**Background**

Vacuum lines on pumps, gauges, chambers and test rigs are joined with KF25 flanges to ISO 2861. Technicians open and remake these joints many times, often in tight corners and with one hand on the line. We need a KF25 wing nut clamp: a ring that goes round the two flanges, is tightened by its wing nut and squeezes the seal between them.

**Goals**

- Goes on and comes off from the side of an assembled line, by hand, with no tool and no loose pieces to drop.
- Latches over a fresh, unsqueezed seal without the user pressing the flanges together.
- At 1 N m on the nut, draws the flanges down onto the centring ring, with the clamp itself not yet closed solid.
- Takes a strong hand's 2 N m without lasting deformation.
- Weighs no more than 80 g, since it hangs on light gauge lines.

**Constraints**

- Flanges: 40 mm outside diameter, rims 3 mm thick, backs sloping at 15 degrees, tube up to 28 mm.
- Centring ring: 3.9 mm web between the flanges, carrying a 5 mm O-ring. The stack over both rims is 11.0 mm loose and 9.9 mm tight.
- Tight on a joint, the whole clamp fits in 90 x 70 mm, seen along the line.
- Along the line the body takes at most 22 mm, and the turning nut may sweep 32 mm.
- Works in room air, and stays tight through bakes of the line at 150 °C.
- 50,000 a year. This is a low-cost catalogue item, bought by the boxful, so cost matters a great deal.

**Design reasoning**

**What the joint asks for**

The flanges have to come 1.1 mm closer, from a stack of 11.0 mm to 9.9 mm. Their backs slope at 15 degrees, so a grooved ring pressed inwards wedges them together. Each millimetre of inward travel closes the stack by 2 × tan 15° = 0.54 mm. Once the flanges meet the centring ring's web, the seal is squeezed as far as it should be, and more torque only loads the metal.

The clamp touches neither vacuum nor process gas, so ordinary castings and plated steel are allowed. The bake and the hand's torque are what test it.

First, what a hand gives. With an M5 x 0.8 thread and friction of 0.15, thread and bearing face together act like an arm of about 1.1 mm. So 1 N m gives about 915 N in the bolt, and 2 N m gives 1,830 N, or roughly 2 kN. The thread's lead angle of just over 3 degrees is well below the friction angle, so the nut stays where it is left.

**One hinge, one swinging bolt**

Two halves with a bolt at each end would work, but the user would have two nuts to turn evenly. With a hinge at one end, a single nut does the job and the hinge supplies the other pull. The hinge pin sits 29.6 mm from the ring's centre and the bolt 30.8 mm out on the other side. The leverage is 60.4 / 29.6 = 2.04, so each half presses on the flanges with about twice the bolt's pull.

I also consider a short link with two pins at the hinge, which lets the halves part more evenly. With bosses of 5.8 mm radius the pins would stand at least 11.6 mm apart, and each clamp would need a link and a third rivet. One pin does the same work if the groove lets the flanges in at an angle, so I solve it in the groove.

A bolt through plain holes would have to come right out at every opening. Instead each half ends in an open fork. The bolt's eye turns on a rivet in one fork, and the shank swings into the other. Nut and washer stay on the bolt.

**Getting over a fresh seal**

The groove is 9.8 mm wide at the 40 mm flange diameter, with 15 degree flanks. Its root is at 44 mm diameter, 2 mm clear of the rims, so the flanks bear and the floor doesn't. The lips reach in to a 32 mm bore, 2 mm clear of a 28 mm tube all round.

If the flanks followed the circle all the way, their ends would catch a loose stack early. They are conical only for 45 degrees each side of the middle, and run straight on from there. At the split face this widens the groove by (20 − 21/√2) × tan 15° = 1.4 mm a side. The lips are also cut back at their ends. I expect the halves to close to about 12 degrees before they touch an 11.0 mm stack.

That angle sets the bolt's length. At 12 degrees the washer's seat is 32.6 mm from the bolt's pivot. With room to pass the fork's ridges, the nut's face has to back off to 36.2 mm. A bolt of 35 mm would have let go there. One of 41.5 mm would still have 5.3 mm in the nut, but the nut could then be run right off, and the washer after it. So the bolt is 46 mm long: it holds all 8.8 mm of the nut's thread at 36.2 mm, and its last millimetre is staked once the nut is on. Tight, the nut's face is at 20.6 mm, and the bolt's tip stands about 4 mm above the tops of the wings. The price is about 20 turns from swinging the bolt in to tight.

The washer lands on both cheeks of the catch fork, in a nest with 0.2 mm of room round it. Ridges 1 mm high at the fork's outer edge keep a slack washer from sliding off.

**The half ring**

Both halves are one casting, used twice. The hinge has four layers of 4.125 mm, and each half owns alternate ones, so a half turned over meshes with its twin. Facing knuckles stand 0.5 mm apart at the split plane, because drafted faces have to pass each other as the halves swing. Each half stops 1 mm short of the middle, which leaves 2 mm between the forks.

At 100,000 halves a year, cutting a curved groove, knuckles and fork from solid takes too many operations for a cheap clamp. Die casting gives them in one shot. The die opens square to the split face, so groove and slots form on the core without slides. This needs 1 degree of draft on the sides, 1.5 degrees on the knuckle slots and 2 degrees in the fork. The gates sit on the fork tips and are ground off. The rivet holes are drilled in a jig.

Zinc casts well but creeps under load at 150 °C. It is also about 2.4 times as heavy: the two halves weigh roughly 53 g in aluminium and would weigh nearly 130 g. I choose aluminium A380.

Now its strength. At the middle of the back, the bolt's 30.8 mm lever is partly offset by the slope of the flange pressure, which leaves about 21 mm. At 1 N m the moment is 915 × 21 = 19 N m. The U-shaped section there has a second moment of about 870 mm⁴, which gives about 90 MPa of tension on the outside and 155 MPa of compression at the lips' inner edges, where the ring's curvature adds about a fifth. A380 yields at about 160 MPa. So the lips' edges already yield slightly when finger-tight, though this stays local; 2 N m takes the yield into the back as well.

**Rivets, bolt and nut**

The rivets are semi-tubular, cold headed from 304 wire, 3.9 mm in 4 mm holes. A punched hollow lets the tail roll over without squeezing the pack, so the pivots stay free. At 2 N m the pivot rivet carries 1,830 / (2 × 11.9) = 77 MPa in shear. Bending is the closer case: I estimate about 400 MPa if the load crowds to the slot's edges, against 450 MPa or more for drawn wire. Spread evenly over eye and cheeks, it gives 915 × 4.3 / 5.8 = 680 MPa, so the rivet isn't yet shown to hold.

The eye bolt is cold headed from 23MnB4 with a ball end trimmed to two flats, thread rolled, then hardened to class 8.8 and nickel plated. On the M5 stress area, 1,830 / 14.2 = 129 MPa, far below its 640 MPa yield.

The wing nut is also die-cast A380, nickel plated, because zinc would creep here too. It spans 28 mm, so 1 N m takes about 42 N from each finger at 12 mm radius. The wings sweep up and away from the ring, which they clear by about 3 mm when tight. The washer is a stock stainless M5, 12 x 1 mm.

**Putting it together**

One half is turned over and meshed with the other. The hinge rivet goes up through the knuckles and its tail is rolled. The bolt's eye goes into one fork and takes the second rivet. Washer and nut follow, hub first. The nut is run well down, and the bolt's last millimetre is pinched between two punches, which spoils the thread there and keeps the nut on. The clamp is then closed on a gauge pair of flanges to check the fork gap.

**Against the brief**

- Fitting from the side, no tool: met. The halves open to about 168 degrees, and a 40 mm flange passes easily.
- No loose pieces: met. The bolt's staked end keeps the nut on, and the nut keeps the washer.
- Latching over a fresh seal: to be tested. The bolt reaches at 12 degrees, but first contact there is my estimate.
- Removal by hand: to be tested. Above a friction of tan 15° = 0.27 the flanks can hold by themselves, so a very dry joint may need a tug.
- Drawing down at 1 N m: to be tested with real seals. The wedge presses the flanges together with about 4.8 kN at friction 0.15; the force that squeezes the seal by 1.1 mm has to be set against it.
- Not closed solid at 1 N m: not shown over the tolerances. The nominal gap is about 2 mm, but each 0.1 mm less stack or more groove width takes 0.1 / tan 15° × 2.04 = 0.8 mm from it, so limits for both have to be worked out.
- No lasting deformation at 2 N m: missed. The half rings yield, and I estimate a set of about 0.7 mm at the forks, with the tips nearly meeting under load. A stronger casting alloy alone wouldn't cure it, since the lips' edges reach about 2 × 155 × 1.2 = 372 MPa. The half rings need a deeper back before the die is cut, and whether that stays within 80 g and 90 x 70 mm, and clear of the wings, is still open. The model still has the shallower back. The pivot rivet also needs a thicker shank, unless a finer sum clears it.
- Mass of 80 g: met, at 69 g.
- 90 x 70 mm: met, at about 80 x 66 mm with the wings at their widest, before any deepening of the back.
- 22 mm along the line: met, at 19.1 mm over the rivets. The nut sweeps 28 mm against 32 mm.
- 150 °C: not shown, and to be tested under load. No piece is zinc, but A380 also softens and creeps at this heat, and the lips' edges yield even cold at 1 N m. The deeper back has to be sized for the bake too.
- Low cost: not costed. One die serves both halves, and one rivet serves both pivots. Castings, drilling, riveting and plating have to be priced at 50,000 a year before the die is ordered.
- Many remakes, one hand on the line: to be tried, with an eye to wear in the nut's aluminium thread.

design.py (build123d, millimetres) builds the pieces and their assembly, and ends with product, the parts list, where each made piece names the folder of its shop programs. Its other words: bodies: what moves as one, the first standing still; joins: how the copies of a body hold; joints: a tree, each at 0 in the pose drawn; after: joints that move first; holds_by: the pair that keeps a setting, or hand, or load; stops: copies that meet at the end of a range; order: each copy with the way it comes from, and how far; show: about six seconds of the product at work; stands: false if it is held, hung or bolted down; set: formed after fitting; slack: loose by nature, but captive; part_of: the larger machine; yearly: how many are made in a year; spec: the ratings, loads, sizes and flows of such a product.

FILE: design.py
"""KF25 wing nut clamp: two like die-cast half rings on a hinge rivet, drawn together by a swing bolt."""
from math import acos, asin, atan2, cos, degrees, hypot, radians, sin, sqrt, tan

from build123d import *


# Half ring: ring axis on z, hinge toward +y, fork toward -y; it leaves the die along x
LENGTH, ACROSS, THICK = 72.4, 53.8, 16.5
SPLIT = 1  # each half stops short of the middle, so that the forks never meet on a joint
SIDE_DRAFT, SLOT_DRAFT, KNUCKLE_DRAFT, RIDGE_DRAFT = 1, 2, 1.5, 5  # for the die
EDGE_R, CORNER_R = 0.5, 0.8
TIP_GATE_X = SPLIT + 1  # the gates begin here on the fork tips, and are ground off
HINGE_Y, KNUCKLE_R = 29.6, 5.8
KNUCKLE_ROOM, SLOT_FLOOR, INNER_FLOOR, FLOOR_R = 0.5, 7.5, 8, 0.6
KNUCKLE_GAP = 0.5  # lets the drafted knuckles pass each other
FORK_X, FORK_ROOT, FORK_SLOT, SLOT_R, NECK_R = 12.8, 25, 6.4, 1.3, 2
RIDGE_Y, RIDGE_H, RIDGE_Z = 33.3, 1, 5
NEST_ROOM = 0.2  # round the washer, in its nest between the ridges
PIVOT_X, PIVOT_Y, HOLE_D = 6.8, 30.8, 4
LIP_END_X, LIP_END_Y, LIP_END_R = 3.2, 20.4, 1.5
MARK_D, MARK_DEPTH, MARK_DRAFT = 3.4, 0.2, 15
RING_R = ACROSS / 2
TIP_Y = LENGTH - HINGE_Y - KNUCKLE_R
CHEEK_PITCH = (THICK + FORK_SLOT) / 2
BACK_ANGLE = degrees(asin((RING_R - KNUCKLE_R) / HINGE_Y))
BACK = Vector(1, 0).rotate(Axis.Z, BACK_ANGLE)  # square to the straight back between knuckle and ring

# Channel: KF25 clamp groove for two flanges and a centring ring to ISO 2861
BORE_D, FLANGE_D, GROOVE_W, FLANK = 32, 40, 9.8, 15
ROOT_D, ROOT_R = FLANGE_D + 4, 1.5  # KF25 clamp root, clear of the rims and of a seal's outer ring
SEAT_ANGLE = 45  # the flanks bear so far to each side of the middle, and flare from there to pass an unsqueezed seal

# Semi-tubular rivet
SHANK_D, HOLLOW_D, ROLL_D = HOLE_D - 0.1, 2.7, 6
HEAD_D, HEAD_H, HEAD_RIM = 7, 1.8, 0.4  # domed head underneath
HOLLOW_DEPTH, HOLLOW_POINT = 2, 0.7

# Eye bolt M5, measured from the middle of the eye
THREAD_D, PITCH, BOLT_L, THREAD_START, TIP_CHAMFER = 5, 0.8, 46, 7.5, 0.5
STAKE_W, STAKE_H = 4.2, 1  # the tip is pinched to this width once the nut is on, and keeps it on
EYE_D, EYE_T = 9.5, 5  # between the cheeks
PLATE_ROOM = 0.1  # the thread is rolled to 6e, which leaves room for the nickel on bolt and nut
NECK_D = THREAD_D - 0.65 * PITCH - PLATE_ROOM

# Washer M5 to NF E 25-514, series M
WASHER_D, WASHER_BORE, WASHER_T = 12, 5.3, 1

# Wing nut, measured from its bearing face
HUB_D, HUB_TOP_D, HUB_H = 10, 8.4, 8.8
MOUTH_D = 5.5  # countersink of the M5 thread
NUT_H, SPAN, WING_GAP, WING_T, WING_DRAFT = 21.5, 28, 8.6, 4, 2
WING_FOOT, WING_BELLY, WING_ROOT_Z = (4.3, 1.6), (12, 12), 9.6
WING_CORNER_R, WING_EDGE_R = 1.2, 0.6
POCKET = [(6, 19.8), (6, 10), (10.2, 11.5), (11.7, 15.5), (12.4, 19.8)]
POCKET_DEPTH, POCKET_DRAFT, POCKET_R = 0.8, 10, 0.8

OPEN, SWING, WASHER_AT, NUT_AT = 31, -1, 18.3, 21.8
MID_Z = HEAD_H + THICK / 2
ON_BASE = (Align.CENTER, Align.CENTER, Align.MIN)


def slope(angle):
    return tan(radians(angle))


def near(shapes, *points):
    """Of the shapes, the one that lies nearest to each point."""
    return [shapes.sort_by_distance(point)[0] for point in points]


def half_ring_body(tip_stock=0):
    """The outside of a half ring; tip_stock is what the die leaves on the fork tips for grinding."""
    knuckle = Vector(0, HINGE_Y) + BACK * KNUCKLE_R
    neck = (FORK_X, -sqrt(RING_R**2 - FORK_X**2))
    ridge = [(FORK_X, -RIDGE_Y), (FORK_X + RIDGE_H, -RIDGE_Y - RIDGE_H)]
    tip = [(FORK_X + RIDGE_H, -TIP_Y - max(tip_stock - (FORK_X + RIDGE_H) * slope(SIDE_DRAFT), 0)), (0, -TIP_Y - tip_stock)]
    with BuildPart() as body:
        with BuildSketch() as outline:
            with BuildLine():
                RadiusArc((0, HINGE_Y + KNUCKLE_R), knuckle, KNUCKLE_R)
                Line(knuckle, BACK * RING_R)
                ThreePointArc(BACK * RING_R, (RING_R, 0), neck)
                Polyline(neck, *ridge, *tip, (0, HINGE_Y + KNUCKLE_R))
            make_face()
            fillet(near(outline.vertices(), neck), NECK_R)
            fillet(near(outline.vertices(), *ridge), CORNER_R)
        extrude(amount=THICK / 2)
        # the side falls away from the parting plane x = 0
        split(bisect_by=Plane.XY.offset(THICK / 2).rotated((0, SIDE_DRAFT, 0)), keep=Keep.BOTTOM)
        rim = body.faces().sort_by(Axis.Z)[-1].edges()
        fillet([e for e in rim if e.center().X > SPLIT and e.center().Y > -TIP_Y], EDGE_R)
        # the knuckle's nose reaches across that plane and falls the other way
        with BuildPart():
            with Locations((0, HINGE_Y)):
                Cylinder(KNUCKLE_R, THICK / 2, align=ON_BASE)
            fillet(edges().sort_by(Axis.Z)[-1], EDGE_R)
            split(bisect_by=Plane.YZ, keep=Keep.BOTTOM)
            split(bisect_by=Plane.XY.offset(THICK / 2).rotated((0, -SIDE_DRAFT, 0)), keep=Keep.BOTTOM)
        mirror(about=Plane.XY)
        # the ridges stand only on the outer edges of the cheeks, and reach round the washer that nests between them
        with BuildSketch(Plane.YZ.offset(FORK_X)):
            with Locations((-PIVOT_Y, 0)):
                Rectangle(RING_R, 2 * RIDGE_Z, align=(Align.MAX, Align.CENTER))
        extrude(amount=2 * RIDGE_H, taper=-RIDGE_DRAFT, mode=Mode.SUBTRACT)
        nest_r = WASHER_D / 2 + NEST_ROOM
        with Locations(Plane((FORK_X, -PIVOT_Y, 0), x_dir=(0, 0, 1), z_dir=(1, 0, 0))):
            Cone(nest_r, nest_r + 2 * RIDGE_H * slope(RIDGE_DRAFT), 2 * RIDGE_H, arc_size=180,
                 align=(Align.CENTER, Align.MIN, Align.MIN), mode=Mode.SUBTRACT)
    return body.part


def knuckle_slot(y0, y1, z0, z1, floor, rounded=True):
    """The room of a drafted slot, sized on the parting plane, from beyond the knuckle's nose down to x = floor."""
    reach = KNUCKLE_R + 1
    widen = reach * slope(KNUCKLE_DRAFT)
    with BuildPart() as slot:
        with BuildSketch(Plane.YZ.offset(-reach)):
            with Locations((y0 - widen, z0 - widen)):
                RectangleRounded(y1 - y0 + 2 * widen, z1 - z0 + 2 * widen, FLOOR_R + 0.5, align=Align.MIN)
        extrude(amount=reach + floor, taper=KNUCKLE_DRAFT)
        if rounded:
            fillet(slot.faces().sort_by(Axis.X)[-1].edges(), FLOOR_R)
    return slot.part


def channel():
    """The room of the KF25 groove: the flanks are cones over the seat, and run straight on from there, so that the ends widen."""
    mouth, back = [(r, GROOVE_W / 2 + (FLANGE_D / 2 - r) * slope(FLANK)) for r in (BORE_D / 4, RING_R)]
    with BuildPart() as room:
        with BuildSketch(Plane.XZ):
            Polygon((mouth[0], -mouth[1]), (back[0], -back[1]), back, mouth, align=None)
        revolve(axis=Axis.Z, revolution_arc=SEAT_ANGLE)
        extrude(room.faces().filter_by(GeomType.PLANE).sort_by(Axis.Y)[-1], RING_R)
        mirror(about=Plane.XZ)
        Cylinder(ROOT_D / 2, THICK, rotation=(0, 0, 180), mode=Mode.INTERSECT)
        split(bisect_by=Plane.YZ)
        floor = room.faces().sort_by(Axis.X)[-1]
        fillet(floor.edges().filter_by(GeomType.LINE, reverse=True), ROOT_R)
    return room.part


def half_ring_casting(tip_stock=0):
    """A half ring as it leaves the die."""
    layer = THICK / 4
    with BuildPart() as casting:
        add(half_ring_body(tip_stock))
        # bore, split face, the cut-back ends of the lips and the rounded inner edges of the fork tips
        with BuildSketch() as bore:
            lip_y = sqrt((BORE_D / 2) ** 2 - LIP_END_X**2)
            hinge_lip, fork_lip = [(LIP_END_X, lip_y), (SPLIT, LIP_END_Y)], [(SPLIT, -LIP_END_Y), (LIP_END_X, -lip_y)]
            shoulder, tip = (SPLIT, HINGE_Y - KNUCKLE_R - SPLIT * slope(SLOT_DRAFT)), (SPLIT, -TIP_Y)
            with BuildLine():
                ThreePointArc(fork_lip[-1], (BORE_D / 2, 0), hinge_lip[0])
                Polyline(*hinge_lip, shoulder, (0, HINGE_Y - KNUCKLE_R), (0, -LENGTH), (TIP_GATE_X, -LENGTH), (TIP_GATE_X, -TIP_Y), tip, *fork_lip)
            make_face()
            fillet(near(bore.vertices(), shoulder, tip), CORNER_R)
            fillet(near(bore.vertices(), *hinge_lip, *fork_lip), LIP_END_R)
        extrude(amount=THICK, both=True, mode=Mode.SUBTRACT)
        add(channel(), mode=Mode.SUBTRACT)
        # two slots take the knuckles of the other half, which is this casting turned over; the inner one opens into the channel
        wall, room = HINGE_Y - KNUCKLE_R - KNUCKLE_ROOM, KNUCKLE_GAP / 2
        add(knuckle_slot(wall, LENGTH, layer - room, THICK, SLOT_FLOOR, rounded=False), mode=Mode.SUBTRACT)  # its floor is the open stop
        add(knuckle_slot(0, LENGTH, -layer - room, room, INNER_FLOOR), mode=Mode.SUBTRACT)
        # fork slot for the bolt
        with BuildSketch(Plane.YZ):
            with Locations((-FORK_ROOT, 0)):
                RectangleRounded(RING_R, FORK_SLOT, SLOT_R, align=(Align.MAX, Align.CENTER))
        extrude(amount=FORK_X + 2 * RIDGE_H, taper=SLOT_DRAFT, mode=Mode.SUBTRACT)
        # ejector marks
        with BuildSketch(Plane.YZ.offset(SPLIT)):
            with Locations((-PIVOT_Y, 0)), GridLocations(0, CHEEK_PITCH, 1, 2):
                Circle(MARK_D / 2)
        extrude(amount=MARK_DEPTH, taper=MARK_DRAFT, mode=Mode.SUBTRACT)
    return casting.part


def make_half_ring():
    with BuildPart() as half:
        add(half_ring_casting())
        with Locations((0, HINGE_Y), (PIVOT_X, -PIVOT_Y)):
            Hole(HOLE_D / 2)
    return half.part


def make_rivet():
    """As set: the head bears on z = 0, the tail is rolled over at z = THICK."""
    with BuildPart() as rivet:
        with BuildSketch(Plane.XZ):
            with BuildLine():
                TangentArc((0, -HEAD_H), (HEAD_D / 2, -HEAD_RIM), tangent=(1, 0))
                Polyline((HEAD_D / 2, -HEAD_RIM), (HEAD_D / 2, 0), (SHANK_D / 2, 0), (SHANK_D / 2, THICK), (ROLL_D / 2, THICK))
                TangentArc((ROLL_D / 2, THICK), (HOLLOW_D / 2, THICK), tangent=(0, 1))
                Polyline((HOLLOW_D / 2, THICK), (HOLLOW_D / 2, THICK - HOLLOW_DEPTH), (0, THICK - HOLLOW_DEPTH - HOLLOW_POINT), (0, -HEAD_H))
            make_face()
        revolve(axis=Axis.Z)
    return rivet.part


def make_eye_bolt():
    """A ball end with two flats; the shank points along z, the eye's hole along y. The tip is drawn as staked."""
    with BuildPart() as bolt:
        Sphere(EYE_D / 2)
        Box(2 * EYE_D, EYE_T, 2 * EYE_D, mode=Mode.INTERSECT)
        Cylinder(NECK_D / 2, THREAD_START, align=ON_BASE)
        with BuildSketch(Plane.XY.offset(THREAD_START)):
            Circle(THREAD_D / 2)
        extrude(amount=BOLT_L - THREAD_START)
        chamfer(bolt.edges().sort_by(Axis.Z)[-1], TIP_CHAMFER)
        with Locations(((STAKE_W + THREAD_D) / 2, 0, BOLT_L), (-(STAKE_W + THREAD_D) / 2, 0, BOLT_L)):
            Box(THREAD_D, THREAD_D, 2 * STAKE_H, mode=Mode.SUBTRACT)
        with Locations(Plane.XZ):
            Hole(HOLE_D / 2)
    return bolt.part


def make_washer():
    with BuildPart() as washer:
        with BuildSketch():
            Circle(WASHER_D / 2)
            Circle(WASHER_BORE / 2, mode=Mode.SUBTRACT)
        extrude(amount=WASHER_T)
    return washer.part


def wing_nut_casting():
    """Hub on z, wings in the parting plane y = 0; the hole is left out."""
    corners = [(SPAN / 2, NUT_H), (WING_GAP / 2, NUT_H), (WING_GAP / 2, WING_ROOT_Z)]
    root = (THREAD_D / 2, WING_ROOT_Z - (WING_GAP - THREAD_D) / 2)  # the inner edge runs into the hub's top at 45 degrees
    with BuildPart() as nut:
        with BuildSketch(Plane.XZ) as wing:
            with BuildLine():
                ThreePointArc(WING_FOOT, WING_BELLY, corners[0])
                Polyline(*corners, root, (THREAD_D / 2, WING_FOOT[1]), WING_FOOT)
            make_face()
            fillet(near(wing.vertices(), *corners), WING_CORNER_R)
        extrude(amount=WING_T / 2, taper=WING_DRAFT)
        fillet(nut.faces().sort_by(Axis.Y)[0].edges(), WING_EDGE_R)
        with BuildSketch(Plane.XZ.offset(WING_T / 2)) as pocket:
            with BuildLine():
                Polyline(POCKET[-1], *POCKET[:3])
                ThreePointArc(*POCKET[2:])
            make_face()
            fillet(pocket.vertices(), POCKET_R)
        extrude(amount=-POCKET_DEPTH, taper=POCKET_DRAFT, mode=Mode.SUBTRACT)
        mirror(about=Plane.XZ)
        mirror(about=Plane.YZ)
        Cone(HUB_D / 2, HUB_TOP_D / 2, HUB_H, align=ON_BASE)
    return nut.part


def make_wing_nut():
    with BuildPart() as nut:
        add(wing_nut_casting())
        with Locations(-Plane.XY):
            CounterSinkHole(THREAD_D / 2, MOUTH_D / 2, counter_sink_angle=90)
    return nut.part


# Places: the hinge stands on the z axis, and the halves open evenly to both sides of -y
bolt_half = Pos(0, 0, MID_Z) * Rot(0, 0, OPEN / 2) * Pos(0, -HINGE_Y)
catch_half = Pos(0, 0, MID_Z) * Rot(0, 0, -OPEN / 2) * Rot(0, 180, 0) * Pos(0, -HINGE_Y)
pivot = bolt_half * Pos(PIVOT_X, -PIVOT_Y)
along_bolt = pivot * Rot(0, 0, SWING) * Rot(90, 0, 0)

if __name__ == "__main__":
    half_ring, rivet = make_half_ring(), make_rivet()
    assembly = Compound(children=[
        bolt_half * half_ring,  # Half ring-1
        catch_half * half_ring,  # Half ring-2
        Pos(0, 0, HEAD_H) * rivet,  # Rivet-1
        pivot * Pos(0, 0, -THICK / 2) * rivet,  # Rivet-2
        along_bolt * make_eye_bolt(),  # Eye bolt-1
        along_bolt * Pos(0, 0, WASHER_AT) * make_washer(),  # Washer-1
        along_bolt * Pos(0, 0, NUT_AT) * make_wing_nut(),  # Wing nut-1
    ])


def latched(gape):
    """Joint values with the halves gape degrees from closed, and nut and washer down in the catch fork's nest."""
    arm = HINGE_Y + PIVOT_Y
    reach = Vector(FORK_X, arm) + Vector(PIVOT_X, -arm).rotate(Axis.Z, gape)
    lean = degrees(atan2(reach.Y, reach.X))
    seat = reach.length + WASHER_D / 2 * slope(abs(lean))
    return {"hinge": gape - OPEN, "bolt": lean - 90 - gape - SWING, "washer": seat - WASHER_AT, "nut": (seat + WASHER_T - NUT_AT) / PITCH * 360}


def bolt_stop(across):
    """The swing at which the shank meets a fork slot's root, at its outer edge so far across from the pivot."""
    up = PIVOT_Y - FORK_ROOT - FORK_X * slope(SLOT_DRAFT)
    return 90 + degrees(atan2(up, across) - asin(THREAD_D / 2 / hypot(up, across)))


# Ends of the hinge: empty, the fork tips meet; wide open, each outer knuckle's back meets the floor of the other's outer slot
SHUT = -2 * degrees(atan2(SPLIT, HINGE_Y + TIP_Y - CORNER_R))
floor_y = (KNUCKLE_R - SLOT_FLOOR * BACK.X) / BACK.Y
WIDE = 180 - BACK_ANGLE - degrees(atan2(floor_y, SLOT_FLOOR) - acos(KNUCKLE_R / hypot(floor_y, SLOT_FLOOR)))
LOOSE_GAPE = 12  # the halves close so far on flanges whose seal is not yet squeezed
FREE_TURNS = 18  # backed off so far, the washer clears the ridges at that gape
free = {"nut": FREE_TURNS * 360, "washer": NUT_AT + FREE_TURNS * PITCH - WASHER_T - WASHER_AT}
loose, tight = latched(LOOSE_GAPE), latched(SHUT)
bolt_in, bolt_out = -bolt_stop(FORK_X + PIVOT_X) - SWING, bolt_stop(FORK_X - PIVOT_X) - SWING
bolt_way = along_bolt.z_axis.direction

product = {
    "name": "KF25 wing nut clamp",
    "yearly": 50000,
    "part_of": "KF25 vacuum line",
    "stands": False,  # in use it hangs on the two flanges, which are sold apart
    "pieces": {
        "Half ring": {"folder": "half_ring", "material": "aluminium A380", "finish": "aluminium"},
        "Rivet": {"folder": "rivet", "material": "stainless steel 304", "finish": "stainless steel", "set": True},
        "Eye bolt": {"folder": "eye_bolt", "material": "bolt steel 23MnB4", "finish": "nickel",
                     "threads": [{"male": True, "d": THREAD_D, "pitch": PITCH, "from": [0, 0, THREAD_START], "to": [0, 0, BOLT_L]}]},
        "Washer": {"bought": "flat washer M5, 5.3 x 12 x 1, NF E 25-514 M, A2", "material": "stainless steel 304", "finish": "stainless steel", "grams": 0.7},
        "Wing nut": {"folder": "wing_nut", "material": "aluminium A380", "finish": "nickel",
                     "threads": [{"male": False, "d": THREAD_D, "pitch": PITCH, "from": [0, 0, 0], "to": [0, 0, HUB_H]}]},
    },
    "bodies": {"bolt half": ["Half ring-1", "Rivet-2"], "catch half": ["Half ring-2", "Rivet-1"],
               "bolt": ["Eye bolt-1"], "washer": ["Washer-1"], "nut": ["Wing nut-1"]},
    # rolled to a fixed length, the rivets float a few tenths and may turn in all their holes
    "joins": [["Rivet-1", "Half ring-2", "stake"], ["Rivet-2", "Half ring-1", "stake"]],
    "joints": [
        {"name": "hinge", "type": "hinge", "on": "bolt half", "moves": "catch half", "at": [0, 0, MID_Z], "axis": [0, 0, -1],
         "range": [SHUT - OPEN, WIDE - OPEN], "holds_by": "hand"},
        # the range on a closed ring; on a wide open one the bolt swings as far in as out
        {"name": "bolt", "type": "hinge", "on": "bolt half", "moves": "bolt", "at": pivot.position, "axis": [0, 0, 1],
         "range": [bolt_in, bolt_out], "after": {**free, "hinge": -OPEN}, "holds_by": "hand"},
        # the washer also turns, and follows the nut along the bolt
        {"name": "washer", "type": "slide", "on": "bolt", "moves": "washer", "at": pivot.position, "axis": bolt_way,
         "range": [TIP_Y - PIVOT_Y + WASHER_D / 2 * slope(abs(SWING)) - WASHER_AT, free["washer"]], "after": {"nut": free["nut"]}, "slack": True},
        # the range when latched, out to the bolt's staked end; on a bolt that is swung out the nut also runs further in
        {"name": "nut", "type": "screw", "on": "bolt", "moves": "nut", "at": pivot.position, "axis": bolt_way, "pitch": PITCH,
         "range": [tight["nut"], free["nut"]], "after": {k: tight[k] for k in ("hinge", "bolt", "washer")}},
    ],
    "stops": [
        {"joint": "hinge", "at": SHUT - OPEN, "between": ["Half ring-2", "Half ring-1"]},
        {"joint": "hinge", "at": WIDE - OPEN, "between": ["Half ring-2", "Half ring-1"]},
        {"joint": "bolt", "at": bolt_in, "between": ["Eye bolt-1", "Half ring-2"]},
        {"joint": "bolt", "at": bolt_out, "between": ["Eye bolt-1", "Half ring-1"]},
        {"joint": "washer", "at": free["washer"], "between": ["Washer-1", "Wing nut-1"]},
        {"joint": "nut", "at": tight["nut"], "between": ["Wing nut-1", "Washer-1"]},
    ],
    "order": [
        {"put": ["Half ring-1"]},
        {"put": ["Half ring-2"], "from": [-1, 0, 0], "travel": 30},
        {"put": ["Rivet-1"], "from": [0, 0, -1], "travel": 25},
        {"put": ["Eye bolt-1"], "from": bolt_way, "travel": 20},
        {"put": ["Rivet-2"], "from": [0, 0, -1], "travel": 25},
        {"put": ["Washer-1"], "from": bolt_way, "travel": 30},
        {"put": ["Wing nut-1"], "from": bolt_way, "travel": 25},
    ],
    "show": [
        {"move": {**free, "hinge": 30}, "seconds": 1.5},
        {"move": {"hinge": loose["hinge"]}, "seconds": 1},
        {"move": {"bolt": loose["bolt"]}, "seconds": 1},
        {"move": loose, "seconds": 0.6},
        {"move": latched(0), "seconds": 2.4},
    ],
    "spec": {
        "mates": [["Half ring-1", "KF25 clamp", bolt_half.position, [0, 0, 1]], ["Half ring-2", "KF25 clamp", catch_half.position, [0, 0, 1]]],
        "mbar": 1e-8, "bake_c": 150,  # of the sealed joint; the clamp stands in air
        "grams": 69,
        # a hand's full torque and the pull that it gives; finger-tight is half of this
        "loads": [{"on": "Wing nut-1", "newtons": 2000, "way": bolt_way}, {"joint": "nut", "newton_metres": 2}],
    },
}
